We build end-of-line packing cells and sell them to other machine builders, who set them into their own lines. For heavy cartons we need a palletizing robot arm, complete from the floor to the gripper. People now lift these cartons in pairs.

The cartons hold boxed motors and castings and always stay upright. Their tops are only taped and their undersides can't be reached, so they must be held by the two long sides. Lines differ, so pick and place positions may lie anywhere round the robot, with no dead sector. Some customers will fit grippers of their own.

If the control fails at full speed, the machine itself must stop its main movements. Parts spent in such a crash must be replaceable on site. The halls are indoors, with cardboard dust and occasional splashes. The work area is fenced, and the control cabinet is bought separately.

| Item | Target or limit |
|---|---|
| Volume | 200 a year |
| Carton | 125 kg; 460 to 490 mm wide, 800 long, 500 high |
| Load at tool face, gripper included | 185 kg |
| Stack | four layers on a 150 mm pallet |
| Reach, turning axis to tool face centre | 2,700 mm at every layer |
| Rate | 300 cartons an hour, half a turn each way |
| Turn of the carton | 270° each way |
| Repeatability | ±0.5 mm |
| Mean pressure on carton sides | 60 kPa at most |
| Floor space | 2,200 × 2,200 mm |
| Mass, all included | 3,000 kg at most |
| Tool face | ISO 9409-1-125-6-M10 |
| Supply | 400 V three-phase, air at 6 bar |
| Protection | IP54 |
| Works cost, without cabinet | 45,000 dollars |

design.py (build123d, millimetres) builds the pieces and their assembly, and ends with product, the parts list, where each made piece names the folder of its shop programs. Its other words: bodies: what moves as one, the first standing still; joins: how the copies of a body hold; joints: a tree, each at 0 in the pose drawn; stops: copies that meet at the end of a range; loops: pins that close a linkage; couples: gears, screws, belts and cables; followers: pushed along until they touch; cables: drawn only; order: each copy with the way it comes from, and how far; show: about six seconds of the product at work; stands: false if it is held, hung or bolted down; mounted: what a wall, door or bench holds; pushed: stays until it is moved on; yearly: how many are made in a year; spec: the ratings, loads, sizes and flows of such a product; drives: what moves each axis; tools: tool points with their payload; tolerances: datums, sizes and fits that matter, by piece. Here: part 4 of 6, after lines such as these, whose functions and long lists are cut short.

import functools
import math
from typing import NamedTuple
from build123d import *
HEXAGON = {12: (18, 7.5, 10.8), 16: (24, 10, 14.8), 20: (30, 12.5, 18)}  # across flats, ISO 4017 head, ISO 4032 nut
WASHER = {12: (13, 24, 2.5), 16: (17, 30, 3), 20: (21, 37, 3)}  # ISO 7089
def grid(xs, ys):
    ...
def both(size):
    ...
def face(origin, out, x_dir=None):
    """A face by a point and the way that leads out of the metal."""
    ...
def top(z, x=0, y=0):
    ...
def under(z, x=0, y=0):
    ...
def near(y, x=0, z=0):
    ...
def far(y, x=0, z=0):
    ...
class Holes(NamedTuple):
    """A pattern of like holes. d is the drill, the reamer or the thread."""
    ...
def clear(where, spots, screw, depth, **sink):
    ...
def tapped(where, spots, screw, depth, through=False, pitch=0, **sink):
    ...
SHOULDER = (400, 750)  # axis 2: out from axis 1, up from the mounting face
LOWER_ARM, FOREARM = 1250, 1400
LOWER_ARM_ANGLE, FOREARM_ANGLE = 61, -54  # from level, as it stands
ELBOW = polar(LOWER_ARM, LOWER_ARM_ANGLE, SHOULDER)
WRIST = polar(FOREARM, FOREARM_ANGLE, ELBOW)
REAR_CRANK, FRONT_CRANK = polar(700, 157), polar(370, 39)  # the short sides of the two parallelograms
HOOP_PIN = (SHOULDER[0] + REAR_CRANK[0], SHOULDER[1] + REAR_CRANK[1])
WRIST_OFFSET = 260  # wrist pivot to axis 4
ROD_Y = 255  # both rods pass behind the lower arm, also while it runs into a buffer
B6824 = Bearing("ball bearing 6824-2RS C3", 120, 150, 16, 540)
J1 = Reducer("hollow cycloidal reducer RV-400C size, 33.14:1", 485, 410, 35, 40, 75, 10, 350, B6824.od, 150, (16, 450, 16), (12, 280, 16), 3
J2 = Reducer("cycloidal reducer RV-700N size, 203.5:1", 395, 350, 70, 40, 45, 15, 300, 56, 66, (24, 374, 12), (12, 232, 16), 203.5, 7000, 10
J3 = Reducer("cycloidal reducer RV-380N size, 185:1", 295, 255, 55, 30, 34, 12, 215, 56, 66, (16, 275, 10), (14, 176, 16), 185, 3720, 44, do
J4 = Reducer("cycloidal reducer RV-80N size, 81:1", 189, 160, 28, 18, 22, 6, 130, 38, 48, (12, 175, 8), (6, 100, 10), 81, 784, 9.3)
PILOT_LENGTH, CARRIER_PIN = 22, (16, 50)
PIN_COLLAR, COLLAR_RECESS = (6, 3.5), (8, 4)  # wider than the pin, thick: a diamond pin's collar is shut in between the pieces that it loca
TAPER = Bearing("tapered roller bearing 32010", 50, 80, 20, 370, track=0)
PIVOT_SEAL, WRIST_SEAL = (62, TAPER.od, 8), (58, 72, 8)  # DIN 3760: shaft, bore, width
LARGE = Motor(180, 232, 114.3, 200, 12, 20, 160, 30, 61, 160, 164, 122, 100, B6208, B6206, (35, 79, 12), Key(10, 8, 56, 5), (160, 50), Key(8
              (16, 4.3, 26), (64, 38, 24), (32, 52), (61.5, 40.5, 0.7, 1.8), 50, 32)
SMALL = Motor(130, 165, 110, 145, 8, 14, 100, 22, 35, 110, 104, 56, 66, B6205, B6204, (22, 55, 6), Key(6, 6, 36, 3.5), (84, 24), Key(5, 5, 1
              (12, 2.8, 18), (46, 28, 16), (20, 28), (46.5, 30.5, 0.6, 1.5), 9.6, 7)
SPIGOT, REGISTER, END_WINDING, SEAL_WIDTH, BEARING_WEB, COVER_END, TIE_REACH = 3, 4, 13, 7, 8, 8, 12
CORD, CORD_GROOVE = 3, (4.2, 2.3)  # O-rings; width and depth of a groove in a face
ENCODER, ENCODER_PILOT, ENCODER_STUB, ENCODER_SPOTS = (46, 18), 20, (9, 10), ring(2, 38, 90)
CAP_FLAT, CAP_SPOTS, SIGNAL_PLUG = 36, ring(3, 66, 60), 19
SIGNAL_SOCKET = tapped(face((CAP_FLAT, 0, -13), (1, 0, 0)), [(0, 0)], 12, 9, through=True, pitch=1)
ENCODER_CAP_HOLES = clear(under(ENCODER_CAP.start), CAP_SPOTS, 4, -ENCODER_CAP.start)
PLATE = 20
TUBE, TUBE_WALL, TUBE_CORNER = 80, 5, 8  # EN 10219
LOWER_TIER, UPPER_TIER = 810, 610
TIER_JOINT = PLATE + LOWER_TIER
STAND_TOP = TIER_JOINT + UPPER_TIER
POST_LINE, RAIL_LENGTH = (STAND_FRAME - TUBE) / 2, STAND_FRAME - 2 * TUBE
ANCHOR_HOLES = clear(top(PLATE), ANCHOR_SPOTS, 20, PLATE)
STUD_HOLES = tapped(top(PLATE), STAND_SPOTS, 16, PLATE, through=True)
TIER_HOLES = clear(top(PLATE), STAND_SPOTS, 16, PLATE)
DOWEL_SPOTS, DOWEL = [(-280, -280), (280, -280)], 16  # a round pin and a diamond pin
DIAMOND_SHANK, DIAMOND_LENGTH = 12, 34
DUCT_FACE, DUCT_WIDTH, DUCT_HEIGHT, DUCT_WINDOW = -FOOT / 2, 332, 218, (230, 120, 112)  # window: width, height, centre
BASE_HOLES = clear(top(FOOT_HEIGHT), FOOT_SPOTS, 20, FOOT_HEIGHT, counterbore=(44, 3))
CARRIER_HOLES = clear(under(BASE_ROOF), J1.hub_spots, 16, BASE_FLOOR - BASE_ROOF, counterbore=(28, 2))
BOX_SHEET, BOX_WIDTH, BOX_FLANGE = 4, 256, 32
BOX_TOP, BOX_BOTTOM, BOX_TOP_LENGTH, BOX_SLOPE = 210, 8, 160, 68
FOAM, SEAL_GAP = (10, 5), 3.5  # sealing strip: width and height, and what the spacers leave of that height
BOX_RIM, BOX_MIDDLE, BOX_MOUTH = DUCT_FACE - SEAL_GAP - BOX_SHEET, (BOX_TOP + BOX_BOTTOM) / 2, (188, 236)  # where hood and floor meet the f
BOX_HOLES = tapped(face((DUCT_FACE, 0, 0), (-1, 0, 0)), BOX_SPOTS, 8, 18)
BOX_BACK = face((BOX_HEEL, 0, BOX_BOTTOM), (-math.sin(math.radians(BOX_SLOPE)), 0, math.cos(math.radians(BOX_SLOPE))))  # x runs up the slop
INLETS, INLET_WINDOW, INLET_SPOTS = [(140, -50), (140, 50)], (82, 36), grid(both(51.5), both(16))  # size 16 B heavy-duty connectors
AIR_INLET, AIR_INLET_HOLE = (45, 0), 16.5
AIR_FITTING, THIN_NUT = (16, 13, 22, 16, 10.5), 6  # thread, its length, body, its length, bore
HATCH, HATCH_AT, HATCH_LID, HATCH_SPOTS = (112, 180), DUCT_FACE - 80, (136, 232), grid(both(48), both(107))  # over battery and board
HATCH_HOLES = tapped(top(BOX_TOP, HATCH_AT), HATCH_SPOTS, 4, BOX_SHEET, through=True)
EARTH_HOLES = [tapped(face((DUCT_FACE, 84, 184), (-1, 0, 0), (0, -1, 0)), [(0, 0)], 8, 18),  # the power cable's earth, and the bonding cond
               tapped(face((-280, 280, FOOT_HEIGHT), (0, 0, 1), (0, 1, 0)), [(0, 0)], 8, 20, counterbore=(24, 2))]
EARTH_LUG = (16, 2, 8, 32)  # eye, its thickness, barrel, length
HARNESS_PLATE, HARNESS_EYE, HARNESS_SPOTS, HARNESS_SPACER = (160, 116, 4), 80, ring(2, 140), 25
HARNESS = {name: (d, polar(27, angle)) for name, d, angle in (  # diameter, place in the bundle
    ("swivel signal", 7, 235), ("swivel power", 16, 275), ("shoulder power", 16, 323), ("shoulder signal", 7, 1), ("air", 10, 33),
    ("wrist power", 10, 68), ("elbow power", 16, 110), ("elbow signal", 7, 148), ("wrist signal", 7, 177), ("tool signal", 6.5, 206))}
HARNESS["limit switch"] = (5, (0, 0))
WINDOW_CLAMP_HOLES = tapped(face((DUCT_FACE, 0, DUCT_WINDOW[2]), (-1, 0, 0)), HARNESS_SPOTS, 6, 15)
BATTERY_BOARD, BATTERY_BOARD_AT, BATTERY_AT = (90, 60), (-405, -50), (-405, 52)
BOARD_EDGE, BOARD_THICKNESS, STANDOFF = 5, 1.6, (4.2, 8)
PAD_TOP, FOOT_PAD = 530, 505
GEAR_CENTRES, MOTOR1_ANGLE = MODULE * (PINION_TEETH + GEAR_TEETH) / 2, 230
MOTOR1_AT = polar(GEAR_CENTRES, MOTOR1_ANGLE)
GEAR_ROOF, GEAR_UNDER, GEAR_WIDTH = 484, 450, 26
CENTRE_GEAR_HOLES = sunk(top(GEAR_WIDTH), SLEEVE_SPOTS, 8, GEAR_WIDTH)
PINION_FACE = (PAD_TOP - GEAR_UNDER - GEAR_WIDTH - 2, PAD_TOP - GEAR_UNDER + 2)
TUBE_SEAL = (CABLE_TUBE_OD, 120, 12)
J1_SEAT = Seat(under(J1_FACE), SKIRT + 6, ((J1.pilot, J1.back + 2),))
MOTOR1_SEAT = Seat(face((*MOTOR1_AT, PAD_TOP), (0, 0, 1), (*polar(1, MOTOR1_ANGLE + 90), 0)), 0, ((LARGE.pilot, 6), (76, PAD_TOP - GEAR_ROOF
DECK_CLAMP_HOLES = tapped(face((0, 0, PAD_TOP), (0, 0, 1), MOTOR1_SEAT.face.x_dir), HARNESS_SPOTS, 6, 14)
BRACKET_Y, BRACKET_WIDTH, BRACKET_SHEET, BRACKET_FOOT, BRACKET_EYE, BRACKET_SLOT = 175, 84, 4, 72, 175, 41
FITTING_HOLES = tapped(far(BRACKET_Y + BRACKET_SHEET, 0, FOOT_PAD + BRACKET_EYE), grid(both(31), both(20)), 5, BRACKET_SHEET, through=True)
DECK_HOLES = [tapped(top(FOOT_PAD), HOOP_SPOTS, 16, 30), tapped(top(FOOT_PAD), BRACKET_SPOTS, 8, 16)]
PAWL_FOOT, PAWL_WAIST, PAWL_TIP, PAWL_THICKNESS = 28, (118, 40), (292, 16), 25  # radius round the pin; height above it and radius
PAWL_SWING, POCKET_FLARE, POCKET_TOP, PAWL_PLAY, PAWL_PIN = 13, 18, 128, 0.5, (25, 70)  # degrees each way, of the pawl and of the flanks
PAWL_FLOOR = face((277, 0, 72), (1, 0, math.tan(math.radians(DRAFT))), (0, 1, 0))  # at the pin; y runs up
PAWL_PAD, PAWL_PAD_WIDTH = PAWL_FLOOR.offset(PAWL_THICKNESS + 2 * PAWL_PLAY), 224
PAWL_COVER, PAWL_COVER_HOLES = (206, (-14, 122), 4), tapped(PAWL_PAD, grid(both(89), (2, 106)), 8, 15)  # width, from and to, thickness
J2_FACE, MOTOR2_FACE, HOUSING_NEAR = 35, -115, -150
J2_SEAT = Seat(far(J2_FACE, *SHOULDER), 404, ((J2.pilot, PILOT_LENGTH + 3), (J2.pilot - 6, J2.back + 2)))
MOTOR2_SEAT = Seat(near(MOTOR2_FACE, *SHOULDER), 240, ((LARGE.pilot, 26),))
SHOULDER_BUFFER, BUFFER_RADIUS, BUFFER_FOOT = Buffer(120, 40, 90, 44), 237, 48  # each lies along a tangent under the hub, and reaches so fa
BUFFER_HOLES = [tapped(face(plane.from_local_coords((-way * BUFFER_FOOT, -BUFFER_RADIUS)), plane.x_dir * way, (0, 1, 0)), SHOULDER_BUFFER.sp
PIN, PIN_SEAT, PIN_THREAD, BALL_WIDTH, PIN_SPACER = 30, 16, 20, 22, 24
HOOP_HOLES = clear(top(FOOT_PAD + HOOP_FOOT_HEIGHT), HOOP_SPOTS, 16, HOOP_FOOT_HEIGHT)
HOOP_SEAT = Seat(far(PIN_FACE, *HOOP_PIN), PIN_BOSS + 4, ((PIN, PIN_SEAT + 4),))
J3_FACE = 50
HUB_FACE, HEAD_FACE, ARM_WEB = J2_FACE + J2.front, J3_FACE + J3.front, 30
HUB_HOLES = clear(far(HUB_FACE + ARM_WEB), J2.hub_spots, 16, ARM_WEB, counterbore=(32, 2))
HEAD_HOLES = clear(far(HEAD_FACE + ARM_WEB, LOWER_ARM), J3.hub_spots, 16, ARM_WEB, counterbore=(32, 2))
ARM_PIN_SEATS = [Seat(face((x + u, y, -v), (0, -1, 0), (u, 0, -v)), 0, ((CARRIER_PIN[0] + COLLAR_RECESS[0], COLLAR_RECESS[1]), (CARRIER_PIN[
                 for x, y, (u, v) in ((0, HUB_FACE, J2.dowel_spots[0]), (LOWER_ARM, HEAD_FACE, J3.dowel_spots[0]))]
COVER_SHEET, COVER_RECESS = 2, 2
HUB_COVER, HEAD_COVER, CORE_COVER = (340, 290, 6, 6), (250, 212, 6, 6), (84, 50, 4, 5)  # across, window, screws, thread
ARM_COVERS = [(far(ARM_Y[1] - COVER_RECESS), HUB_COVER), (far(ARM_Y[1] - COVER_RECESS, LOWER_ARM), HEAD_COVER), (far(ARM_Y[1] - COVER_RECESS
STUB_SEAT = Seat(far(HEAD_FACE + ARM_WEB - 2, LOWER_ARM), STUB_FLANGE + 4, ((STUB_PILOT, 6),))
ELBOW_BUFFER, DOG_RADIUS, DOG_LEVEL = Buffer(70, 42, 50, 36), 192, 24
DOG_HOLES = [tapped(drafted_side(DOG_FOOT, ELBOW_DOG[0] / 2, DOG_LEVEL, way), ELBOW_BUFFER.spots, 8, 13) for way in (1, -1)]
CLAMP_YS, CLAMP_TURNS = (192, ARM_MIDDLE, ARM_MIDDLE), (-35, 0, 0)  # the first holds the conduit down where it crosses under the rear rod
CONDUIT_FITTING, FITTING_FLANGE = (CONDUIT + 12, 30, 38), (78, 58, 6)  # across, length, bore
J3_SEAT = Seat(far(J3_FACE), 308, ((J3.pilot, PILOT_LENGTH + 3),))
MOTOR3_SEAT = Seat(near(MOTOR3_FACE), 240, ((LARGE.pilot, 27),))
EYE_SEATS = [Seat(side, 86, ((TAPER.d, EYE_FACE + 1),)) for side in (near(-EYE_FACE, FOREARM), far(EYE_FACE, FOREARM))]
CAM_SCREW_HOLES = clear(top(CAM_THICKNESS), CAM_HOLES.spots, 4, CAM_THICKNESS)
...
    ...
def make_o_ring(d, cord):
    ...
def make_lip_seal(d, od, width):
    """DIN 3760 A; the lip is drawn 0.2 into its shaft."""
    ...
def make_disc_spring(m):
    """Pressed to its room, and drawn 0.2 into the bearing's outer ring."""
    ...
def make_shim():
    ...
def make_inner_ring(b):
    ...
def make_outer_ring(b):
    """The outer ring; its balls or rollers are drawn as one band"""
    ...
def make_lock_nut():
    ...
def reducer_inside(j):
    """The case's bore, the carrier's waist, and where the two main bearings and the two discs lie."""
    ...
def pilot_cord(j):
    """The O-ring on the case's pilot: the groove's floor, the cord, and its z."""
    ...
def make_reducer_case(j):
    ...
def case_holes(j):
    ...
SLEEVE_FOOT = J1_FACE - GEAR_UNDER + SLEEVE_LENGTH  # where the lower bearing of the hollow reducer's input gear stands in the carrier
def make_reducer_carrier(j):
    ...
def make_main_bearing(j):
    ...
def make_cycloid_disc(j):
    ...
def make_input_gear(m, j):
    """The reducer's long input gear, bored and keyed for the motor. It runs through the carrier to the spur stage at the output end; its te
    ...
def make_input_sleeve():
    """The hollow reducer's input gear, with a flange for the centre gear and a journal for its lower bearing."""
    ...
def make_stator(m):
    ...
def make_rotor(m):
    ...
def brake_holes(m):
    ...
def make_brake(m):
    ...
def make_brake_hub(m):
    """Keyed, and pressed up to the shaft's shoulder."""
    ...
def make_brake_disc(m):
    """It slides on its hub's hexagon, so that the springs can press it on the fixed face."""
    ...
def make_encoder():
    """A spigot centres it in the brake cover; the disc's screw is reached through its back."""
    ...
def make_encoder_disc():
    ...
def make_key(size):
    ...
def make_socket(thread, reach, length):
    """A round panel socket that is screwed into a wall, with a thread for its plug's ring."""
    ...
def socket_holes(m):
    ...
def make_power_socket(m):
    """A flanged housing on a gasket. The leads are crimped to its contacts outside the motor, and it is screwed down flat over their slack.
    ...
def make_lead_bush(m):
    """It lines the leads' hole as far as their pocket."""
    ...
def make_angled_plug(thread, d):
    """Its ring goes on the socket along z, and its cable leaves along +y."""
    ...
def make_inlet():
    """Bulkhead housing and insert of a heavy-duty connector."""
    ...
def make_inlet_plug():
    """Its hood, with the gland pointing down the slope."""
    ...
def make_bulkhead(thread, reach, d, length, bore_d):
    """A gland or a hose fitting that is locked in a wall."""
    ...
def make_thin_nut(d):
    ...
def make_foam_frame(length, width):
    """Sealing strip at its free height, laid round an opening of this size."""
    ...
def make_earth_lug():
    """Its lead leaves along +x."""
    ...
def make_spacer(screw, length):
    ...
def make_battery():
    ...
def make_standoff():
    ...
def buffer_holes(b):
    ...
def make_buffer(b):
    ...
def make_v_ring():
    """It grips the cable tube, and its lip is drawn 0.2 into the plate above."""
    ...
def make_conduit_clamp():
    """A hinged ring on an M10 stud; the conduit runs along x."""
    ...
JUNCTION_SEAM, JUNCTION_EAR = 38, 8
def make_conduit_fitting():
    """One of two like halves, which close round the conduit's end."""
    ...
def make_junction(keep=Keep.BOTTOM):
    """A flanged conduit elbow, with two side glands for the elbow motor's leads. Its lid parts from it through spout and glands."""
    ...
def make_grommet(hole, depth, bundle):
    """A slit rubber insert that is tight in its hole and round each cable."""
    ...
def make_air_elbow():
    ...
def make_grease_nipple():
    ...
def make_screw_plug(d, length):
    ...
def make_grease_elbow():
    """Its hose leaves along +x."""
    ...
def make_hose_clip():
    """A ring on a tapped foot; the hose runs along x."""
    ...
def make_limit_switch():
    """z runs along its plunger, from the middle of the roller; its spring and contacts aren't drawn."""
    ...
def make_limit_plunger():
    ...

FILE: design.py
def make_rod_end():
    """The eye of a male rod end, with its shank along +x."""
    across, width, ball, reach, thread, _ = ROD_END
    with BuildPart() as eye:
        Cylinder(across / 2, width)
        along = face((0, 0, 0), (1, 0, 0))
        revolve(half_section([(0, 26), (width - 1, 26), (thread, 48), (thread, reach - 1), (thread - 2, reach), (0, reach)], along), normal(along))
        Sphere(ball / 2 + 0.05, mode=Mode.SUBTRACT)
    return eye.part


def make_rod_ball():
    with BuildPart() as ball:
        Sphere(ROD_END[2] / 2)
        Box(ROD_END[0], ROD_END[0], BALL_WIDTH, mode=Mode.INTERSECT)
        Cylinder(PIN / 2, BALL_WIDTH, mode=Mode.SUBTRACT)
    return ball.part


RAIL_HOLES = clear(under(BEAM_UNDER - RAIL[1]), [(0, -y) for y in RAIL_STATIONS], 5, RAIL[1], counterbore=(9.5, 8.5))
CARRIAGE_HOLES = tapped(under(HEAD_TOP), CARRIAGE_SPOTS, 5, 7, through=True)


def rail_section(play=0):
    half, waist = RAIL[0] / 2 + play, RAIL[0] / 2 - 3 + play
    right = [(half, 0), (half, -6), (waist, -8), (waist, -10.5), (half, -12.5), (half, -RAIL[1] - play)]
    return [(x, BEAM_UNDER + z) for x, z in right + [(-x, z) for x, z in right[::-1]]]


def make_guide_rail():
    with BuildPart() as rail:
        extrude(outline(rail_section(), near(RAIL_START)), RAIL[2], dir=(0, 1, 0))
        drill(RAIL_HOLES)
    return rail.part


def make_carriage():
    width, length, height = CARRIAGE
    with BuildPart() as carriage:
        with Locations(top(HEAD_TOP)):
            Box(width, length, height - 4.6, align=ON_BASE)
        extrude(outline(rail_section(0.05), near(0)), length, both=True, mode=Mode.SUBTRACT)
        drill(CARRIAGE_HOLES)
    return carriage.part


CYLINDER_HOLES = tapped(near(CYLINDER_FACE, 0, CYLINDER_Z), CYLINDER_SPOTS, 10, 23)
END_CAP, PISTON = 50, 38


def make_cylinder():
    """Barrel and end caps, with two elbow fittings and two reed switches."""
    bore_d, side, stroke, rod = CYLINDER
    front = far(CYLINDER_FACE, 0, CYLINDER_Z)
    with BuildPart() as barrel:
        with BuildSketch(front):
            RectangleRounded(side, side, 9)
        extrude(amount=CYLINDER_LENGTH)
        disc(front.offset(-CYLINDER_BOSS[1]), *CYLINDER_BOSS)
        for y in PORT_YS:
            disc(face((-side / 2, y, CYLINDER_Z), (-1, 0, 0)), 22, 10 - PORT_X - side / 2)
            disc(top(CYLINDER_Z, PORT_X, y), 14, 24)
        with Locations(*((side / 2 + 2, y, CYLINDER_Z) for y in SWITCH_YS)):
            Box(4, 30, 8)
        disc(front.offset(-CYLINDER_BOSS[1]), rod + 0.1, CYLINDER_BOSS[1] + END_CAP, Mode.SUBTRACT)
        disc(front.offset(END_CAP), bore_d, stroke + PISTON, Mode.SUBTRACT)
        drill(CYLINDER_HOLES)
    return barrel.part


def make_piston_rod():
    bore_d, _, _, rod = CYLINDER
    piston = CYLINDER_FACE + END_CAP + JAW_TRAVEL[1] - LUG_FACE
    return revolved([*shank(*PISTON_THREAD[::2]), (rod, 0), (rod, piston), (bore_d - 0.1, piston), (bore_d - 0.1, piston + PISTON), (0, piston + PISTON)])


FLOAT_COLLAR_AT = 3  # the housing's hardened floor
FLOAT_HOLES = clear(top(FLOAT_HOUSING[2]), FLOAT_SPOTS, 8, FLOAT_HOUSING[2])


def make_float_housing():
    neck, collar, thickness = FLOAT_NUT
    with BuildPart() as housing:
        with BuildSketch():
            RectangleRounded(*FLOAT_HOUSING[:2], 10)
            Circle(neck / 2 + FLOAT, mode=Mode.SUBTRACT)
        extrude(amount=FLOAT_HOUSING[2])
        disc(top(FLOAT_COLLAR_AT), collar + 2 * FLOAT, thickness + 0.4, Mode.SUBTRACT)
        drill(FLOAT_HOLES)
    return housing.part


def make_float_nut():
    """It reaches through the lug and is tightened against the rod's shoulder."""
    (neck, collar, thickness), end = FLOAT_NUT, FLOAT_HOUSING[2] + 1
    with BuildPart() as nut:
        disc(top(-LUG[1]), neck, LUG[1] + end)
        disc(top(FLOAT_COLLAR_AT), collar, thickness)
        hexagon(neck - 3, end, end + 8)
        disc(top(-LUG[1]), PISTON_THREAD[0], LUG[1] + end + 8, Mode.SUBTRACT)
    return nut.part


def footed_block(width, length, height):
    """A block with a foot at each end for an M5 screw."""
    with BuildPart() as block:
        Box(width, length, 8, align=ON_BASE)
        Box(width, length - 36, height, align=ON_BASE)
        fillet(block.faces().sort_by(Axis.Z)[-1].edges(), 3)
        drill(clear(top(8), VALVE_SPOTS, 5, 8))
    return block.part


def make_valve():
    return footed_block(*VALVE)


def make_regulator():
    """Its gauge looks out to the side."""
    with BuildPart() as regulator:
        add(footed_block(*REGULATOR))
        disc(face((-REGULATOR[0] / 2, 0, REGULATOR[2] - GAUGE[0] / 2 - 4), (-1, 0, 0)), *GAUGE)
    return regulator.part


def make_hose_block():
    return footed_block(40, VALVE[1], 40)


def make_sensor():
    with BuildPart() as sensor:
        revolve(half_section([*shank(18, 36), (18, 18), (10, 18), (10, 28), (0, 28)]), Axis.Z)
        hexagon(24, 0, 4)
    return sensor.part


IO_LID_HOLES = tapped(top(IO_BOX[2] - IO_LID), IO_LID_SPOTS, 4, 14, through=True)
IO_BOARD_HOLES = tapped(top(IO_BOX_WALL + 7, 0, IO_BOARD_Z), board_spots(IO_BOARD), 3, 8, through=True)
IO_GLANDS = Holes(under(0), [(22 * k, -76) for k in range(-2, 3)], GLAND[0] + 0.3, IO_BOX_WALL)


def make_io_box():
    """A die-cast enclosure, open along +z."""
    width, height, depth = IO_BOX
    with BuildPart() as box:
        with BuildSketch():
            RectangleRounded(width, height, 5)
        extrude(amount=depth - IO_LID)
        with BuildSketch(top(IO_BOX_WALL)):
            RectangleRounded(width - 2 * IO_BOX_WALL, height - 2 * IO_BOX_WALL, 2)
            with Locations(*IO_LID_SPOTS):
                Circle(7, mode=Mode.SUBTRACT)
        extrude(amount=depth, mode=Mode.SUBTRACT)
        with Locations(*places(IO_BOARD_HOLES, -7)):
            Cylinder(3.5, 7, align=ON_BASE)
        drill(IO_LID_HOLES, IO_BOARD_HOLES, IO_GLANDS, clear(top(IO_BOX_WALL), IO_BOX_SPOTS, 5, IO_BOX_WALL))
    return box.part


def make_io_lid():
    with BuildPart() as lid:
        with BuildSketch():
            RectangleRounded(*IO_BOX[:2], 5)
        extrude(amount=IO_LID)
        fillet(lid.faces().sort_by(Axis.Z)[-1].edges(), 2)
        drill(clear(top(IO_LID), IO_LID_SPOTS, 4, IO_LID, counterbore=(8, 5)))
    return lid.part


# ================================================================ where everything lies

def link_place(at, angle=0):
    return ROBOT * Pos(at[0], 0, at[1]) * Rot(0, -angle, 0)


ROBOT = Pos(0, 0, STAND_TOP)
ARM, FORE = link_place(SHOULDER, LOWER_ARM_ANGLE), link_place(ELBOW, FOREARM_ANGLE)
LINK, HAND = link_place(ELBOW), link_place(WRIST)
TOOL = HAND * Pos(WRIST_OFFSET, 0, -FLANGE_DROP)
TIERS = [(PLATE, LOWER_TIER), (TIER_JOINT, UPPER_TIER)]
MOTOR_PLACES = [ROBOT * face((*MOTOR1_AT, PAD_TOP), (0, 0, -1), MOTOR1_SEAT.face.x_dir).location, ROBOT * face(MOTOR2_SEAT.face.origin, (0, 1, 0), (0, 0, -1)).location,
                FORE * face(MOTOR3_SEAT.face.origin, (0, 1, 0), (0, 0, -1)).location, HAND * under(MOTOR4_FACE, WRIST_OFFSET).location]
MOTORS = list(zip(MOTOR_PLACES, (LARGE, LARGE, LARGE, SMALL)))
BIG, LITTLE = MOTORS[:3], MOTORS[3:]
PLUG_TURNS, SIGNAL_TURNS = (-90, 180, 0, 0), (180, 0, 0, 180)  # each angled plug is turned toward its cable
REDUCERS = (J1, J2, J3, J4)
CASES = [ROBOT * J1_SEAT.face.location, ROBOT * J2_SEAT.face.location, FORE * J3_SEAT.face.location, HAND * J4_SEAT.face.location]
CARRIERS = [CASES[0], ARM * far(J2_FACE).location, ARM * far(J3_FACE, LOWER_ARM).location, CASES[3]]
GEAR = ROBOT * Pos(0, 0, GEAR_UNDER) * Rot(0, 0, MOTOR1_ANGLE)
STUB = ARM * STUB_SEAT.face.location
FLANGE = CASES[3] * Pos(0, 0, J4.front)
CHEEKS = [HAND * seat.face.location for seat in CHEEK_SEATS]
CAPS = [*CHEEKS, LINK * LINK_SEATS[1].face.location]
PIVOT_BEARINGS = [*(cheek * Pos(0, 0, CUP_SHOULDER - CHEEK_FACE) for cheek in CHEEKS), *(LINK * far(y).location for y in LINK_BEARINGS)]
EYES = [FORE * seat.face.location for seat in EYE_SEATS]
SWITCH_PLACE = HAND * face((ROLLER_AT, SWITCH_Y, 0), (1, 0, 0), (0, 0, 1)).location
PIN_SEATS = [ROBOT * HOOP_SEAT.face.location, *(LINK * seat.face.location for seat in LINK_PIN_SEATS), HAND * HORN_SEAT.face.location]
RODS = [(link_place(HOOP_PIN, LOWER_ARM_ANGLE) * Pos(0, ROD_Y), LOWER_ARM), (LINK * Pos(FRONT_CRANK[0], ROD_Y, FRONT_CRANK[1]) * Rot(0, -FOREARM_ANGLE, 0), FOREARM)]
ROD_ENDS = [end for rod, length in RODS for end in (rod, rod * Pos(length, 0, 0) * Rot(0, 180, 0))]
ALONG_X = Rot(0, 90, 0)
COVERS = [ARM * ARM_COVERS[2][0].location, FORE * FOREARM_COVER[0].location]
INLET_PLACES = [ROBOT * BOX_BACK.location * Pos(*spot) for spot in INLETS]
BATTERY_BOARD_PLACE = ROBOT * Pos(*BATTERY_BOARD_AT, BOX_BOTTOM + STANDOFF[1])
AIR_INLET_PLACE = ROBOT * BOX_BACK.location * Pos(*AIR_INLET)
HATCH_PLACE = ROBOT * HATCH_HOLES.face.offset(SEAL_GAP).location
EARTH_PLACES = [ROBOT * holes.face.location * Pos(0, 0, -sum(holes.counterbore[1:])) for holes in EARTH_HOLES]
HARNESS_PLATES = [ROBOT * WINDOW_CLAMP_HOLES.face.location, ROBOT * DECK_CLAMP_HOLES.face.location * Pos(0, 0, HARNESS_SPACER)]
HARNESS_INSERTS = [ROBOT * face((DUCT_FACE, 0, DUCT_WINDOW[2]), (1, 0, 0)).location, ROBOT * Pos(0, 0, PAD_TOP + HARNESS_SPACER + HARNESS_PLATE[2])]
BRACKET_EYE_PLACE = ROBOT * FITTING_HOLES.face.location
JUNCTION_PLACE = FORE * JUNCTION_SEAT.face.location
IO_BOX_PLACE = TOOL * near(FRAME_Y[0] - END_PLATE[2], 0, IO_BOX_Z).location
HOSE_BLOCK_PLACE = TOOL * Pos(BEAM_X, 0, 0) * HOSE_BLOCK_HOLES.face.location
HOSE_CLIP_PLACE = HAND * places(HOSE_CLIP_HOLE, -WRIST_WALL)[0] * Rot(180, 0, 0)
NIPPLES = [frame * holes.face.location for frame, holes in ((ROBOT, BASE_PORTS[0]), (ARM, HUB_PORT), (ARM, HEAD_PORT))]
OUTLETS = [frame * holes.face.location for frame, holes in ((ROBOT, J1_PORT), (ROBOT, J2_PORT), (FORE, J3_PORTS[0]), (FORE, J3_PORTS[1]), (HAND, J4_PORT), (FLANGE, FLANGE_PORT))]
GREASE_ELBOWS = [NIPPLES[0] * Pos(0, 0, -BASE_PORTS[0].depth) * Rot(0, 180, 0), ROBOT * BASE_PORTS[1].face.location * Rot(0, 0, 20)]
FOREARM_PLUGS, WRIST_PLUGS = ([frame * holes.face.offset(-0.5).location for holes in patterns] for frame, patterns in ((FORE, FOREARM_PLUG_HOLES), (HAND, WRIST_PLUG_HOLES)))
CLAMP_PLACES = [ARM * holes.face.location * Rot(0, 0, turn) for holes, turn in zip(CLAMP_HOLES, CLAMP_TURNS)]
SHOULDER_BUFFERS, ELBOW_BUFFERS = ([frame * holes.face.location for holes in patterns] for frame, patterns in ((ROBOT, BUFFER_HOLES), (ARM, DOG_HOLES)))
PAWL_PLACE = ROBOT * PAWL_FLOOR.location
VALVE_PLACE, REGULATOR_PLACE = (TOOL * Pos(*at, DECK_TOP) for at in (VALVE_AT, REGULATOR_AT))
SIDES, BRACES = ([TOOL * Pos(x, 0, 0) for x in both(half)] for half in (BEAM_X, BRACE_X))


def heads(frame, holes, lift=0):
    """Where the screws of a pattern bear."""
    sink = holes.counterbore[1] if holes.counterbore else 0
    return [frame * place for place in places(holes, lift - sink)]


def tails(frame, holes, lift=0):
    """The same, for screws and nuts that bear on the other side."""
    return [frame * place * Rot(180, 0, 0) for place in places(holes, -holes.depth - lift)]


def post_places(z):
    return [Pos(x, y, z + PLATE) * Rot(0, 0, 180 * (x < 0)) for x, y in grid(both(POST_LINE), both(POST_LINE))]


def rail_places(z, height):
    levels = (z + PLATE + TUBE / 2, z + height - PLATE - TUBE / 2)
    return [Rot(0, 0, turn) * Pos(POST_LINE, -RAIL_LENGTH / 2, level) * Rot(-90, 0, 0) for level in levels for turn in range(0, 360, 90)]


def power_socket_place(place, m):
    return place * socket_face(m).location


def power_plug_place(k):
    return power_socket_place(*MOTORS[k]) * Pos(0, 0, MOTORS[k][1].terminal[2]) * Rot(0, 0, PLUG_TURNS[k])


def signal_socket_place(place, m):
    return place * Pos(0, 0, m.end) * SIGNAL_SOCKET.face.location


def signal_plug_place(k):
    return signal_socket_place(*MOTORS[k]) * Rot(0, 0, SIGNAL_TURNS[k])


def put(spots, make, *sizes):
    """Copies of one piece."""
    shape = make(*sizes)
    return [spot * shape for spot in spots]


def screws(name):
    kind, spots = SCREWS[name]
    return put(spots, make_screw, kind)


def in_motors(motors, make, where=lambda m: Pos(), sizes=lambda m: (m,)):
    return put([place * where(m) for place, m in motors], make, *sizes(motors[0][1]))


def on_motors(motors, spots):
    return [spot for place, m in motors for spot in spots(place, m)]


def mount_heads(place, m):
    return heads(place, front_shield_features(m)[1][0])


def front_heads(place, m):
    return heads(place, front_shield_features(m)[1][1])


def rear_heads(place, m):
    return heads(place, motor_cover_features(m)[1][0])


def brake_heads(place, m):
    return heads(place * Pos(0, 0, m.shield_end), brake_holes(m))


def retainer_heads(place, m):
    return heads(place, retainer_holes(m))


def socket_heads(place, m):
    return heads(power_socket_place(place, m), socket_holes(m))


def reducer_parts(k, which):
    """The two main bearings (2) or the two cycloid discs (3) of a reducer."""
    return [(CASES, CARRIERS)[which - 2][k] * Pos(0, 0, z) for z, _ in reducer_inside(REDUCERS[k])[which]]


def pilot_ring(k):
    floor, cord, z = pilot_cord(REDUCERS[k])
    return CASES[k] * Pos(0, 0, z) * make_o_ring(floor, cord)


def carrier_ring(k):
    j = REDUCERS[k]
    return CARRIERS[k] * Pos(0, 0, j.front - CORD_GROOVE[1] + CORD / 2) * make_o_ring(j.cord, CORD)


def flange_ring(m):
    return round(flange_groove(m)[0] + 1), CORD


def at_front_bearing(m):
    return Pos(0, 0, bearing_zs(m)[0])


def at_rear_bearing(m):
    return Pos(0, 0, bearing_zs(m)[1])


def at_spring(m):
    return Pos(0, 0, bearing_zs(m)[1] - m.spring_room)


def at_seal(m):
    """Its open side looks into the grease."""
    return Pos(0, 0, SPIGOT - SEAL_WIDTH)


def at_flange_ring(m):
    return Pos(0, 0, CORD / 2 - flange_groove(m)[2])


def at_shield(m):
    return Pos(0, 0, m.shield_end)


def at_lead_hole(m):
    return rear_shield_features(m)[1][2].face.location


def at_end(m):
    return Pos(0, 0, m.end)


def at_key(m):
    return key_seats(m)[0][0].location


def at_brake_key(m):
    return key_seats(m)[1][0].location


# Cap screws on the reducers are of class 12.9, on 300 HV washers where they bear on aluminium. Threads on arm and gripper are set in threadlocker.
SCREWS = {  # the standard, and where each one bears
    "Stand stud": ("ROD M16x70", places(STUD_HOLES, 50)),
    "Tier bolt": ("ISO4017 M16x70", heads(Pos(0, 0, TIER_JOINT), TIER_HOLES)),
    "Base bolt": ("ISO4017 M20x60", heads(ROBOT, BASE_HOLES, WASHER[20][2])),
    "Pawl screw": ("ISO7380 M8x16", heads(ROBOT, PAWL_COVER_HOLES, PAWL_COVER[2])),
    "Connector box screw": ("ISO4762 M8x20", heads(ROBOT, BOX_HOLES, SEAL_GAP + BOX_SHEET)),
    "Base socket screw": ("ISO4762 M4x10", heads(ROBOT, INLET_HOLES, 5)),
    "Hatch screw": ("ISO7380 M4x10", heads(ROBOT, HATCH_HOLES, SEAL_GAP + COVER_SHEET)),
    "Earth screw": ("ISO4762 M8x16", [place * Pos(0, 0, EARTH_LUG[1]) for place in EARTH_PLACES]),
    "Base harness screw": ("ISO4762 M6x16", heads(ROBOT, WINDOW_CLAMP_HOLES, HARNESS_PLATE[2])),
    "Deck harness screw": ("ISO4762 M6x40", heads(ROBOT, DECK_CLAMP_HOLES, HARNESS_SPACER + HARNESS_PLATE[2])),
    "Battery board screw": ("ISO4762 M3x8", heads(ROBOT, STANDOFF_HOLES, STANDOFF[1] - BOX_SHEET + BOARD_THICKNESS)),
    "Battery screw": ("ISO4762 M4x8", heads(ROBOT, BATTERY_HOLES, 3)),
    "J1 case screw": ("ISO4762 M16x70", heads(CASES[0], case_holes(J1))),
    "J1 carrier screw": ("ISO4762 M16x60", heads(ROBOT, CARRIER_HOLES)),
    "Centre gear screw": ("ISO10642 M8x40", heads(GEAR, CENTRE_GEAR_HOLES)),
    "Hoop screw": ("ISO4762 M16x45", heads(ROBOT, HOOP_HOLES)),
    "Bracket screw": ("ISO4762 M8x16", heads(ROBOT, DECK_HOLES[1], BRACKET_SHEET)),
    "Conduit fitting screw": ("ISO4762 M5x12", heads(ROBOT, FITTING_HOLES, FITTING_FLANGE[2])),
    "Shoulder buffer screw": ("ISO4762 M8x16", [spot for place in SHOULDER_BUFFERS for spot in heads(place, buffer_holes(SHOULDER_BUFFER))]),
    "Elbow buffer screw": ("ISO4762 M8x16", [spot for place in ELBOW_BUFFERS for spot in heads(place, buffer_holes(ELBOW_BUFFER))]),
    "J2 case screw": ("ISO4762 M12x60", heads(CASES[1], case_holes(J2))),
    "J2 carrier screw": ("ISO4762 M16x55", heads(ARM, HUB_HOLES, WASHER[16][2])),
    "Arm cover screw": ("ISO7380 M6x12", [spot for cover in ARM_COVERS[:2] for spot in heads(ARM, cover_holes(*cover), COVER_SHEET)]),
    "Core cover screw": ("ISO7380 M5x10", [spot for cover in COVERS for spot in heads(cover, cover_holes(Plane.XY, CORE_COVER), COVER_SHEET)]),
    "J3 case screw": ("ISO4762 M10x50", heads(CASES[2], case_holes(J3))),
    "J3 carrier screw": ("ISO4762 M16x55", heads(ARM, HEAD_HOLES, WASHER[16][2])),
    "Junction screw": ("ISO4762 M6x55", heads(FORE, JUNCTION_HOLES, JUNCTION_SEAM + JUNCTION_EAR)),
    "Stub screw": ("ISO4762 M10x40", heads(STUB, ELBOW_STUB_HOLES)),

    "Pivot cap screw": ("ISO10642 M6x20", [spot for cap in CAPS for spot in heads(cap, PIVOT_CAP_HOLES)]),
    "Hose clip screw": ("ISO7380 M6x20", heads(HAND, HOSE_CLIP_HOLE)),
    "Limit cam screw": ("ISO7380 M4x10", heads(EYES[1], CAM_SCREW_HOLES)),
    "Limit switch screw": ("ISO4762 M4x25", heads(HAND, SWITCH_HOLES, SWITCH[2])),
    "J4 case screw": ("ISO4762 M8x35", heads(CASES[3], case_holes(J4))),
    "J4 carrier screw": ("ISO4762 M10x25", heads(FLANGE, TOOL_FLANGE_HOLES[0])),
    "Motor brake screw": ("ISO4762 M6x55", on_motors(BIG, brake_heads)),
    "Motor front screw": ("ISO4762 M{}x{}".format(*LARGE.tie[2:4]), on_motors(BIG, front_heads)),
    "Motor rear screw": ("ISO4762 M{}x{}".format(*LARGE.tie[2::2]), on_motors(BIG, rear_heads)),
    "Motor mounting screw": ("ISO4762 M12x40", on_motors(BIG, mount_heads)),
    "Motor shaft screw": ("ISO4762 M12x30", [place * Pos(0, 0, z) for place, z in zip(MOTOR_PLACES, (PINION_FACE[1] + 6, *[LARGE.shaft[1] + 10] * 2))]),
    "Wrist motor brake screw": ("ISO4762 M5x30", on_motors(LITTLE, brake_heads)),
    "Wrist motor front screw": ("ISO4762 M{}x{}".format(*SMALL.tie[2:4]), on_motors(LITTLE, front_heads)),
    "Wrist motor rear screw": ("ISO4762 M{}x{}".format(*SMALL.tie[2::2]), on_motors(LITTLE, rear_heads)),
    "Wrist motor mounting screw": ("ISO4762 M8x30", on_motors(LITTLE, mount_heads)),
    "Wrist motor shaft screw": ("ISO4762 M6x20", [MOTOR_PLACES[3] * Pos(0, 0, SMALL.shaft[1] + 10)]),
    "Bearing retainer screw": ("ISO7380 M4x10", on_motors(MOTORS, retainer_heads)),
    "Power socket screw": ("ISO4762 M4x10", on_motors(MOTORS, socket_heads)),
    "Encoder screw": ("ISO4762 M3x25", on_motors(MOTORS, lambda place, m: tails(place * at_end(m), clear(top(0), ENCODER_SPOTS, 3, ENCODER[1])))),
    "Encoder disc screw": ("ISO4762 M4x12", on_motors(MOTORS, lambda place, m: [place * under(m.end - 14).location])),
    "Encoder cap screw": ("ISO4762 M4x40", on_motors(MOTORS, lambda place, m: heads(place * at_end(m), ENCODER_CAP_HOLES))),
    "Tool screw": ("ISO4762 M10x30", tails(TOOL, ADAPTER_HOLES[1])),
    "Pillar top screw": ("ISO10642 M16x40", heads(TOOL, ADAPTER_HOLES[0])),
    "Pillar foot screw": ("ISO4762 M16x40", tails(TOOL, DECK_PLATE_HOLES[0], WASHER[16][2])),
    "Beam screw": ("ISO4762 M8x25", heads(TOOL, DECK_PLATE_HOLES[1])),
    "Rail screw": ("ISO4762 M5x20", [spot for side in SIDES for spot in heads(side, RAIL_HOLES)]),
    "End plate screw": ("ISO4762 M10x30", heads(TOOL, END_PLATE_HOLES[0])),
    "Cylinder mount screw": ("ISO4762 M10x30", heads(TOOL, DECK_PLATE_HOLES[2])),
    "Cylinder screw": ("ISO4762 M10x40", heads(TOOL, MOUNT_HOLES[0])),
    "Lug screw": ("ISO4762 M10x30", tails(TOOL, HEAD_PLATE_HOLES[3])),
    "Floating coupling screw": ("ISO4762 M8x35", heads(TOOL * LUG_BACK.location, FLOAT_HOLES)),
    "Carriage screw": ("ISO4762 M5x20", tails(TOOL, HEAD_PLATE_HOLES[0])),
    "Moving jaw screw": ("ISO10642 M10x35", heads(TOOL, HEAD_PLATE_HOLES[1])),
    "Gusset top screw": ("ISO10642 M8x25", heads(TOOL, HEAD_PLATE_HOLES[2])),
    "Gusset side screw": ("ISO10642 M8x35", heads(TOOL, MOVING_JAW_HOLES[1])),
    "Brace top screw": ("ISO10642 M10x35", heads(TOOL, HEAD_PLATE_HOLES[4])),
    "Brace front screw": ("ISO4762 M10x40", heads(TOOL, MOVING_JAW_HOLES[2])),
    "Brace back screw": ("ISO4762 M8x60", [spot for side in BRACES for spot in heads(side, BRACE_HOLES[2])]),
    "Fixed jaw screw": ("ISO10642 M12x45", heads(TOOL, FIXED_JAW_HOLES[0])),
    "Rib screw": ("ISO10642 M10x35", heads(TOOL, FIXED_JAW_HOLES[1])),
    "Valve screw": ("ISO4762 M5x16", heads(TOOL, DECK_PLATE_HOLES[3], 8)),
    "Regulator screw": ("ISO4762 M5x16", heads(TOOL, DECK_PLATE_HOLES[4], 8)),
    "Coupling screw": ("ISO4762 M5x16", heads(SIDES[1], HOSE_BLOCK_HOLES, 8)),
    "Terminal box screw": ("ISO4762 M5x12", heads(IO_BOX_PLACE, clear(top(IO_BOX_WALL), IO_BOX_SPOTS, 5, IO_BOX_WALL))),
    "Gripper board screw": ("ISO4762 M3x8", heads(IO_BOX_PLACE, IO_BOARD_HOLES, BOARD_THICKNESS)),
    "Lid screw": ("ISO4762 M4x16", heads(IO_BOX_PLACE, IO_LID_HOLES, IO_LID - 5)),
}

if __name__ == "__main__":
    assembly = Compound(children=[
        Pos() * make_floor_plate(),  # Floor plate-1
        *put(places(ANCHOR_HOLES), make_anchor),  # Floor anchor
        *screws("Stand stud"),  # Stand stud
        *put(places(STUD_HOLES, PLATE), make_washer, 16),  # Stand washer
        *put(places(STUD_HOLES, PLATE + WASHER[16][2]), make_nut, 16, *HEXAGON[16][::2]),  # Stand nut
        *put([Pos(0, 0, z) for z in (PLATE, TIER_JOINT - PLATE, TIER_JOINT)], make_tier_plate),  # Tier plate
        Pos(0, 0, STAND_TOP - PLATE) * make_top_plate(),  # Top plate-1
        *put(post_places(PLATE), make_lower_post),  # Lower post
        *put(post_places(TIER_JOINT), make_upper_post),  # Upper post
        *put([place for tier in TIERS for place in rail_places(*tier)], make_stand_rail),  # Stand rail
        *screws("Tier bolt"),  # Tier bolt
        *put(tails(Pos(0, 0, TIER_JOINT - PLATE), TIER_HOLES), make_nut, 16, *HEXAGON[16][::2]),  # Tier nut
        ROBOT * Pos(*DOWEL_SPOTS[0], -PLATE) * make_dowel(DOWEL, 2 * PLATE),  # Base dowel-1
        ROBOT * Pos(*DOWEL_SPOTS[1]) * make_diamond_pin(),  # Base diamond pin-1
        ROBOT * under(-PLATE, *DOWEL_SPOTS[1]).location * make_nut(DIAMOND_SHANK, *HEXAGON[DIAMOND_SHANK][::2]),  # Diamond pin nut-1

        ROBOT * make_base(),  # Base-1
        *put(heads(ROBOT, BASE_HOLES), make_washer, 20),  # Base washer
        *screws("Base bolt"),  # Base bolt
        ROBOT * make_cable_tube(),  # Cable tube-1
        ROBOT * Pos(0, 0, PAD_TOP + HARNESS_SPACER) * make_v_ring(),  # Cable tube V-ring-1
        *put(GREASE_ELBOWS, make_grease_elbow),  # Grease elbow
        PAWL_PLACE * Pos(0, 0, PAWL_THICKNESS - PAWL_PIN[1]) * make_dowel(*PAWL_PIN),  # Pawl pin-1
        PAWL_PLACE * Pos(0, 0, PAWL_PLAY) * Rot(0, 0, -PAWL_SWING) * make_stop_pawl(),  # Stop pawl-1
        ROBOT * PAWL_PAD.location * make_pawl_cover(),  # Pawl cover-1
        *screws("Pawl screw"),  # Pawl screw
        ROBOT * make_box_hood(),  # Connector box hood-1
        ROBOT * make_box_back(),  # Connector box back-1
        ROBOT * make_box_flange(),  # Connector box flange-1
        *put(heads(ROBOT, BOX_HOLES), make_spacer, 8, SEAL_GAP),  # Connector box spacer
        *screws("Connector box screw"),  # Connector box screw
        ROBOT * face((DUCT_FACE, 0, BOX_MIDDLE), (-1, 0, 0)).location * make_foam_frame(*BOX_MOUTH),  # Connector box seal-1
        HATCH_PLACE * make_hatch_lid(),  # Hatch lid-1
        HATCH_PLACE * Pos(0, 0, -FOAM[1]) * make_foam_frame(*HATCH),  # Hatch seal-1
        *put(heads(ROBOT, HATCH_HOLES), make_spacer, 4, SEAL_GAP),  # Hatch spacer
        *screws("Hatch screw"),  # Hatch screw
        *put(EARTH_PLACES, make_earth_lug),  # Earth lug
        *screws("Earth screw"),  # Earth screw
        *put(HARNESS_PLATES, make_harness_plate),  # Harness plate
        *put(HARNESS_INSERTS, make_grommet, HARNESS_EYE, 10, HARNESS.values()),  # Harness grommet
        *put(heads(ROBOT, DECK_CLAMP_HOLES), make_spacer, 6, HARNESS_SPACER),  # Harness spacer
        *screws("Base harness screw"),  # Base harness screw
        *screws("Deck harness screw"),  # Deck harness screw
        *put(INLET_PLACES, make_inlet),  # Base socket
        *put(INLET_PLACES, make_inlet_plug),  # Base plug
        *screws("Base socket screw"),  # Base socket screw
        AIR_INLET_PLACE * make_bulkhead(*AIR_FITTING),  # Air inlet-1
        AIR_INLET_PLACE * under(-BOX_SHEET).location * make_thin_nut(AIR_FITTING[0]),  # Air inlet nut-1
        *put(heads(ROBOT, STANDOFF_HOLES, -BOX_SHEET), make_standoff),  # Board standoff
        BATTERY_BOARD_PLACE * make_battery_board(),  # Battery board-1
        *screws("Battery board screw"),  # Battery board screw
        ROBOT * BATTERY_HOLES.face.location * make_battery(),  # Encoder battery-1
        *screws("Battery screw"),  # Battery screw

        CASES[0] * make_reducer_case(J1),  # J1 reducer case-1
        CARRIERS[0] * make_reducer_carrier(J1),  # J1 reducer carrier-1
        *put(reducer_parts(0, 2), make_main_bearing, J1),  # J1 main bearing
        *put(reducer_parts(0, 3), make_cycloid_disc, J1),  # J1 cycloid disc
        GEAR * make_input_sleeve(),  # J1 input gear-1
        CASES[0] * Pos(0, 0, SLEEVE_FOOT - B6824.width) * make_inner_ring(B6824),  # J1 input bearing inner-1
        CASES[0] * Pos(0, 0, SLEEVE_FOOT - B6824.width) * make_outer_ring(B6824),  # J1 input bearing outer-1
        pilot_ring(0),  # J1 O-ring-1
        carrier_ring(0),  # J1 carrier O-ring-1
        *screws("J1 case screw"),  # J1 case screw
        *screws("J1 carrier screw"),  # J1 carrier screw
        GEAR * make_centre_gear(),  # Centre gear-1
        *screws("Centre gear screw"),  # Centre gear screw
        ROBOT * Pos(0, 0, GEAR_ROOF) * make_inner_ring(B6824),  # Gear bearing inner-1
        ROBOT * Pos(0, 0, GEAR_ROOF) * make_outer_ring(B6824),  # Gear bearing outer-1
        ROBOT * under(PAD_TOP).location * make_lip_seal(*TUBE_SEAL),  # Cable tube seal-1
        MOTOR_PLACES[0] * make_pinion(),  # Pinion-1
        MOTOR_PLACES[0] * Pos(0, 0, PINION_FACE[1]) * make_pinion_washer(),  # Pinion washer-1
        ROBOT * make_swivel_body(),  # Swivel body-1
        ROBOT * make_hoop(),  # Hoop-1
        *screws("Hoop screw"),  # Hoop screw
        ROBOT * make_conduit_bracket(),  # Conduit bracket-1
        *screws("Bracket screw"),  # Bracket screw
        *put([BRACKET_EYE_PLACE * Rot(0, 0, turn) for turn in (0, 180)], make_conduit_fitting),  # Conduit fitting
        *screws("Conduit fitting screw"),  # Conduit fitting screw
        *put(SHOULDER_BUFFERS, make_buffer, SHOULDER_BUFFER),  # Shoulder buffer
        *screws("Shoulder buffer screw"),  # Shoulder buffer screw
        *put(NIPPLES, make_grease_nipple),  # Grease nipple
        *put(OUTLETS, make_screw_plug, 10, 12),  # Grease plug

        CASES[1] * make_reducer_case(J2),  # J2 reducer case-1
        CARRIERS[1] * make_reducer_carrier(J2),  # J2 reducer carrier-1
        *put(reducer_parts(1, 2), make_main_bearing, J2),  # J2 main bearing
        *put(reducer_parts(1, 3), make_cycloid_disc, J2),  # J2 cycloid disc
        MOTOR_PLACES[1] * make_input_gear(LARGE, J2),  # J2 input gear-1
        pilot_ring(1),  # J2 O-ring-1
        carrier_ring(1),  # J2 carrier O-ring-1
        *screws("J2 case screw"),  # J2 case screw
        *put(heads(ARM, HUB_HOLES), make_washer, 16),  # J2 carrier washer
        *screws("J2 carrier screw"),  # J2 carrier screw
        ARM * make_lower_arm(),  # Lower arm-1
        *put([ARM * seat.face.offset(-COLLAR_RECESS[1]).location for seat in ARM_PIN_SEATS], make_pressed_diamond_pin, *CARRIER_PIN, ARM_WEB - COLLAR_RECESS[1]),  # Carrier diamond pin
        *put(ELBOW_BUFFERS, make_buffer, ELBOW_BUFFER),  # Elbow buffer
        *screws("Elbow buffer screw"),  # Elbow buffer screw
        ARM * ARM_COVERS[0][0].location * make_hub_cover(),  # Hub cover-1
        ARM * ARM_COVERS[1][0].location * make_head_cover(),  # Head cover-1
        *screws("Arm cover screw"),  # Arm cover screw
        *put(COVERS, make_core_cover),  # Core cover
        *screws("Core cover screw"),  # Core cover screw
        *put(CLAMP_PLACES, make_conduit_clamp),  # Conduit clamp

        CASES[2] * make_reducer_case(J3),  # J3 reducer case-1
        CARRIERS[2] * make_reducer_carrier(J3),  # J3 reducer carrier-1
        *put(reducer_parts(2, 2), make_main_bearing, J3),  # J3 main bearing
        *put(reducer_parts(2, 3), make_cycloid_disc, J3),  # J3 cycloid disc
        MOTOR_PLACES[2] * make_input_gear(LARGE, J3),  # J3 input gear-1
        pilot_ring(2),  # J3 O-ring-1
        carrier_ring(2),  # J3 carrier O-ring-1
        *screws("J3 case screw"),  # J3 case screw
        *put(heads(ARM, HEAD_HOLES), make_washer, 16),  # J3 carrier washer
        *screws("J3 carrier screw"),  # J3 carrier screw
        FORE * make_forearm(),  # Forearm-1
        *put(FOREARM_PLUGS, make_screw_plug, 8, 8),  # Forearm plug
        *put(WRIST_PLUGS, make_screw_plug, 8, 8),  # Wrist plug
        JUNCTION_PLACE * make_junction(),  # Conduit junction-1
        JUNCTION_PLACE * make_junction(Keep.TOP),  # Conduit junction lid-1
        *screws("Junction screw"),  # Junction screw
        FORE * GROMMET_SEAT.face.location * make_grommet(GROMMET_SEAT.bores[0][0], 7, WRIST_HARNESS.values()),  # Forearm grommet-1
        *put([FORE * holes.face.location for holes in AIR_PORTS], make_air_elbow),  # Air outlet
        STUB * make_elbow_stub(),  # Elbow stub-1
        *screws("Stub screw"),  # Stub screw
        LINK * make_elbow_link(),  # Elbow link-1
        ARM * far(LINK_BEARINGS[1] + TAPER.width, LOWER_ARM).location * make_lock_nut(),  # Link lock nut-1
        *put(PIVOT_BEARINGS, make_inner_ring, TAPER),  # Pivot bearing cone
        *put(PIVOT_BEARINGS, make_outer_ring, TAPER),  # Pivot bearing cup
        LINK * near(LINK_BEARINGS[0] - 1).location * make_lip_seal(*PIVOT_SEAL),  # Pivot seal-1
        *put([cheek * Pos(0, 0, -CHEEK_BORES[1][1]) for cheek in CHEEKS], make_lip_seal, *WRIST_SEAL),  # Wrist seal
        *put([eye * Pos(0, 0, SPACER_LENGTH) for eye in EYES], make_shim),  # Pivot shim
        *put(CAPS, make_pivot_cap),  # Pivot cap
        *screws("Pivot cap screw"),  # Pivot cap screw

        RODS[0][0] * ALONG_X * Pos(0, 0, PLUG_FACE + PLUG_COLLAR) * make_rear_rod_tube(),  # Rear rod tube-1
        RODS[1][0] * ALONG_X * Pos(0, 0, PLUG_FACE + PLUG_COLLAR) * make_front_rod_tube(),  # Front rod tube-1
        *put([end * ALONG_X * Pos(0, 0, PLUG_FACE) for end in ROD_ENDS], make_rod_plug),  # Rod plug
        *put([end * ALONG_X * Pos(0, 0, PLUG_FACE - ROD_NUT[1]) for end in ROD_ENDS], make_nut, ROD_END[4], *ROD_NUT),  # Rod lock nut
        *put([end * Rot(90, 0, 0) for end in ROD_ENDS], make_rod_end),  # Rod end
        *put([end * Rot(90, 0, 0) for end in ROD_ENDS], make_rod_ball),  # Rod end ball
        *put(PIN_SEATS, make_rod_spacer),  # Rod spacer
        *put([seat * Pos(0, 0, PIN_SPACER + BALL_WIDTH) for seat in PIN_SEATS], make_rod_pin),  # Rod pin

        HAND * make_wrist_housing(),  # Wrist housing-1
        HAND * far(0).location * make_wrist_shaft(),  # Wrist shaft-1
        *put(EYES, make_wrist_spacer),  # Wrist spacer
        HAND * far(CONE_END).location * make_lock_nut(),  # Wrist lock nut-1
        EYES[1] * make_limit_cam(),  # Limit cam-1
        *screws("Limit cam screw"),  # Limit cam screw
        SWITCH_PLACE * make_limit_switch(),  # Limit switch-1
        SWITCH_PLACE * make_limit_plunger(),  # Limit switch plunger-1
        *screws("Limit switch screw"),  # Limit switch screw
        HOSE_CLIP_PLACE * make_hose_clip(),  # Hose clip-1
        *screws("Hose clip screw"),  # Hose clip screw
        CASES[3] * make_reducer_case(J4),  # J4 reducer case-1

        CARRIERS[3] * make_reducer_carrier(J4),  # J4 reducer carrier-1
        *put(reducer_parts(3, 2), make_main_bearing, J4),  # J4 main bearing
        *put(reducer_parts(3, 3), make_cycloid_disc, J4),  # J4 cycloid disc
        MOTOR_PLACES[3] * make_input_gear(SMALL, J4),  # J4 input gear-1
        pilot_ring(3),  # J4 O-ring-1
        carrier_ring(3),  # J4 carrier O-ring-1
        *screws("J4 case screw"),  # J4 case screw
        FLANGE * make_tool_flange(),  # Tool flange-1
        *screws("J4 carrier screw"),  # J4 carrier screw

        *put(MOTOR_PLACES[:3], make_motor_front_shield),  # Motor front shield
        *put(MOTOR_PLACES[:3], make_motor_frame),  # Motor frame
        *put(MOTOR_PLACES[:3], make_motor_rear_shield),  # Motor rear shield
        *put(MOTOR_PLACES[:3], make_motor_cover),  # Motor brake cover
        *put(MOTOR_PLACES[:3], make_motor_shaft),  # Motor shaft
        *in_motors(BIG, make_stator),  # Motor stator
        *in_motors(BIG, make_rotor),  # Motor rotor
        *in_motors(BIG, make_inner_ring, at_front_bearing, lambda m: [m.front]),  # Motor front bearing inner
        *in_motors(BIG, make_outer_ring, at_front_bearing, lambda m: [m.front]),  # Motor front bearing outer
        *in_motors(BIG, make_inner_ring, at_rear_bearing, lambda m: [m.rear]),  # Motor rear bearing inner
        *in_motors(BIG, make_outer_ring, at_rear_bearing, lambda m: [m.rear]),  # Motor rear bearing outer
        *in_motors(BIG, make_disc_spring, at_spring),  # Motor bearing spring
        *in_motors(BIG, make_lip_seal, at_seal, shaft_seal),  # Motor shaft seal
        *in_motors(BIG, make_o_ring, at_flange_ring, flange_ring),  # Motor O-ring
        *in_motors(BIG, make_brake, at_shield),  # Motor brake
        *in_motors(BIG, make_brake_disc, at_shield),  # Motor brake disc
        *in_motors(BIG, make_brake_hub, at_shield),  # Motor brake hub
        *in_motors(BIG, make_key, at_key, lambda m: [m.key]),  # Motor key
        *in_motors(BIG, make_key, at_brake_key, lambda m: [m.brake_key]),  # Motor brake key
        *screws("Motor brake screw"),  # Motor brake screw
        *screws("Motor front screw"),  # Motor front screw
        *screws("Motor rear screw"),  # Motor rear screw
        *screws("Motor mounting screw"),  # Motor mounting screw
        *screws("Motor shaft screw"),  # Motor shaft screw
        *put(MOTOR_PLACES[:3], make_motor_retainer),  # Motor bearing retainer
        *in_motors(BIG, make_lead_bush, at_lead_hole),  # Motor lead bush
        *put([power_socket_place(*motor) for motor in BIG], make_power_socket, LARGE),  # Motor power socket
        *put(map(power_plug_place, range(3)), make_angled_plug, *LARGE.socket),  # Motor power plug

        MOTOR_PLACES[3] * make_wrist_motor_front_shield(),  # Wrist motor front shield-1
        MOTOR_PLACES[3] * make_wrist_motor_frame(),  # Wrist motor frame-1
        MOTOR_PLACES[3] * make_wrist_motor_rear_shield(),  # Wrist motor rear shield-1
        MOTOR_PLACES[3] * make_wrist_motor_cover(),  # Wrist motor brake cover-1
        MOTOR_PLACES[3] * make_wrist_motor_shaft(),  # Wrist motor shaft-1
        *in_motors(LITTLE, make_stator),  # Wrist motor stator
        *in_motors(LITTLE, make_rotor),  # Wrist motor rotor
        *in_motors(LITTLE, make_inner_ring, at_front_bearing, lambda m: [m.front]),  # Wrist motor front bearing inner
        *in_motors(LITTLE, make_outer_ring, at_front_bearing, lambda m: [m.front]),  # Wrist motor front bearing outer
        *in_motors(LITTLE, make_inner_ring, at_rear_bearing, lambda m: [m.rear]),  # Wrist motor rear bearing inner
        *in_motors(LITTLE, make_outer_ring, at_rear_bearing, lambda m: [m.rear]),  # Wrist motor rear bearing outer
        *in_motors(LITTLE, make_disc_spring, at_spring),  # Wrist motor bearing spring
        *in_motors(LITTLE, make_lip_seal, at_seal, shaft_seal),  # Wrist motor shaft seal
        *in_motors(LITTLE, make_o_ring, at_flange_ring, flange_ring),  # Wrist motor O-ring
        *in_motors(LITTLE, make_brake, at_shield),  # Wrist motor brake
        *in_motors(LITTLE, make_brake_disc, at_shield),  # Wrist motor brake disc
        *in_motors(LITTLE, make_brake_hub, at_shield),  # Wrist motor brake hub
        *in_motors(LITTLE, make_key, at_key, lambda m: [m.key]),  # Wrist motor key
        *in_motors(LITTLE, make_key, at_brake_key, lambda m: [m.brake_key]),  # Wrist motor brake key
        *screws("Wrist motor brake screw"),  # Wrist motor brake screw
        *screws("Wrist motor front screw"),  # Wrist motor front screw
        *screws("Wrist motor rear screw"),  # Wrist motor rear screw
        *screws("Wrist motor mounting screw"),  # Wrist motor mounting screw
        *screws("Wrist motor shaft screw"),  # Wrist motor shaft screw
        MOTOR_PLACES[3] * make_wrist_motor_retainer(),  # Wrist motor bearing retainer-1
        *in_motors(LITTLE, make_lead_bush, at_lead_hole),  # Wrist motor lead bush
        *put([power_socket_place(*MOTORS[3])], make_power_socket, SMALL),  # Wrist motor power socket
        *put([power_plug_place(3)], make_angled_plug, *SMALL.socket),  # Wrist motor power plug

        *screws("Bearing retainer screw"),  # Bearing retainer screw
        *screws("Power socket screw"),  # Power socket screw
        *in_motors(MOTORS, make_encoder, at_end, lambda m: []),  # Encoder
        *in_motors(MOTORS, make_encoder_disc, at_end, lambda m: []),  # Encoder disc
        *screws("Encoder screw"),  # Encoder screw
        *screws("Encoder disc screw"),  # Encoder disc screw
        *in_motors(MOTORS, make_encoder_cap, at_end, lambda m: []),  # Encoder cap
        *screws("Encoder cap screw"),  # Encoder cap screw
        *put([signal_socket_place(*motor) for motor in MOTORS], make_socket, SIGNAL_SOCKET.d, 7, 13),  # Signal socket
        *put(map(signal_plug_place, range(4)), make_angled_plug, SIGNAL_SOCKET.d, SIGNAL_PLUG),  # Signal plug

        TOOL * make_gripper_adapter(),  # Gripper adapter-1
        TOOL * Pos(*TOOL_PIN_SPOT[0], ADAPTER.start) * make_dowel(10, 24),  # Tool pin-1
        *screws("Tool screw"),  # Tool screw
        *put([TOOL * Pos(*spot) for spot in PILLAR_SPOTS], make_pillar),  # Gripper pillar
        *screws("Pillar top screw"),  # Pillar top screw
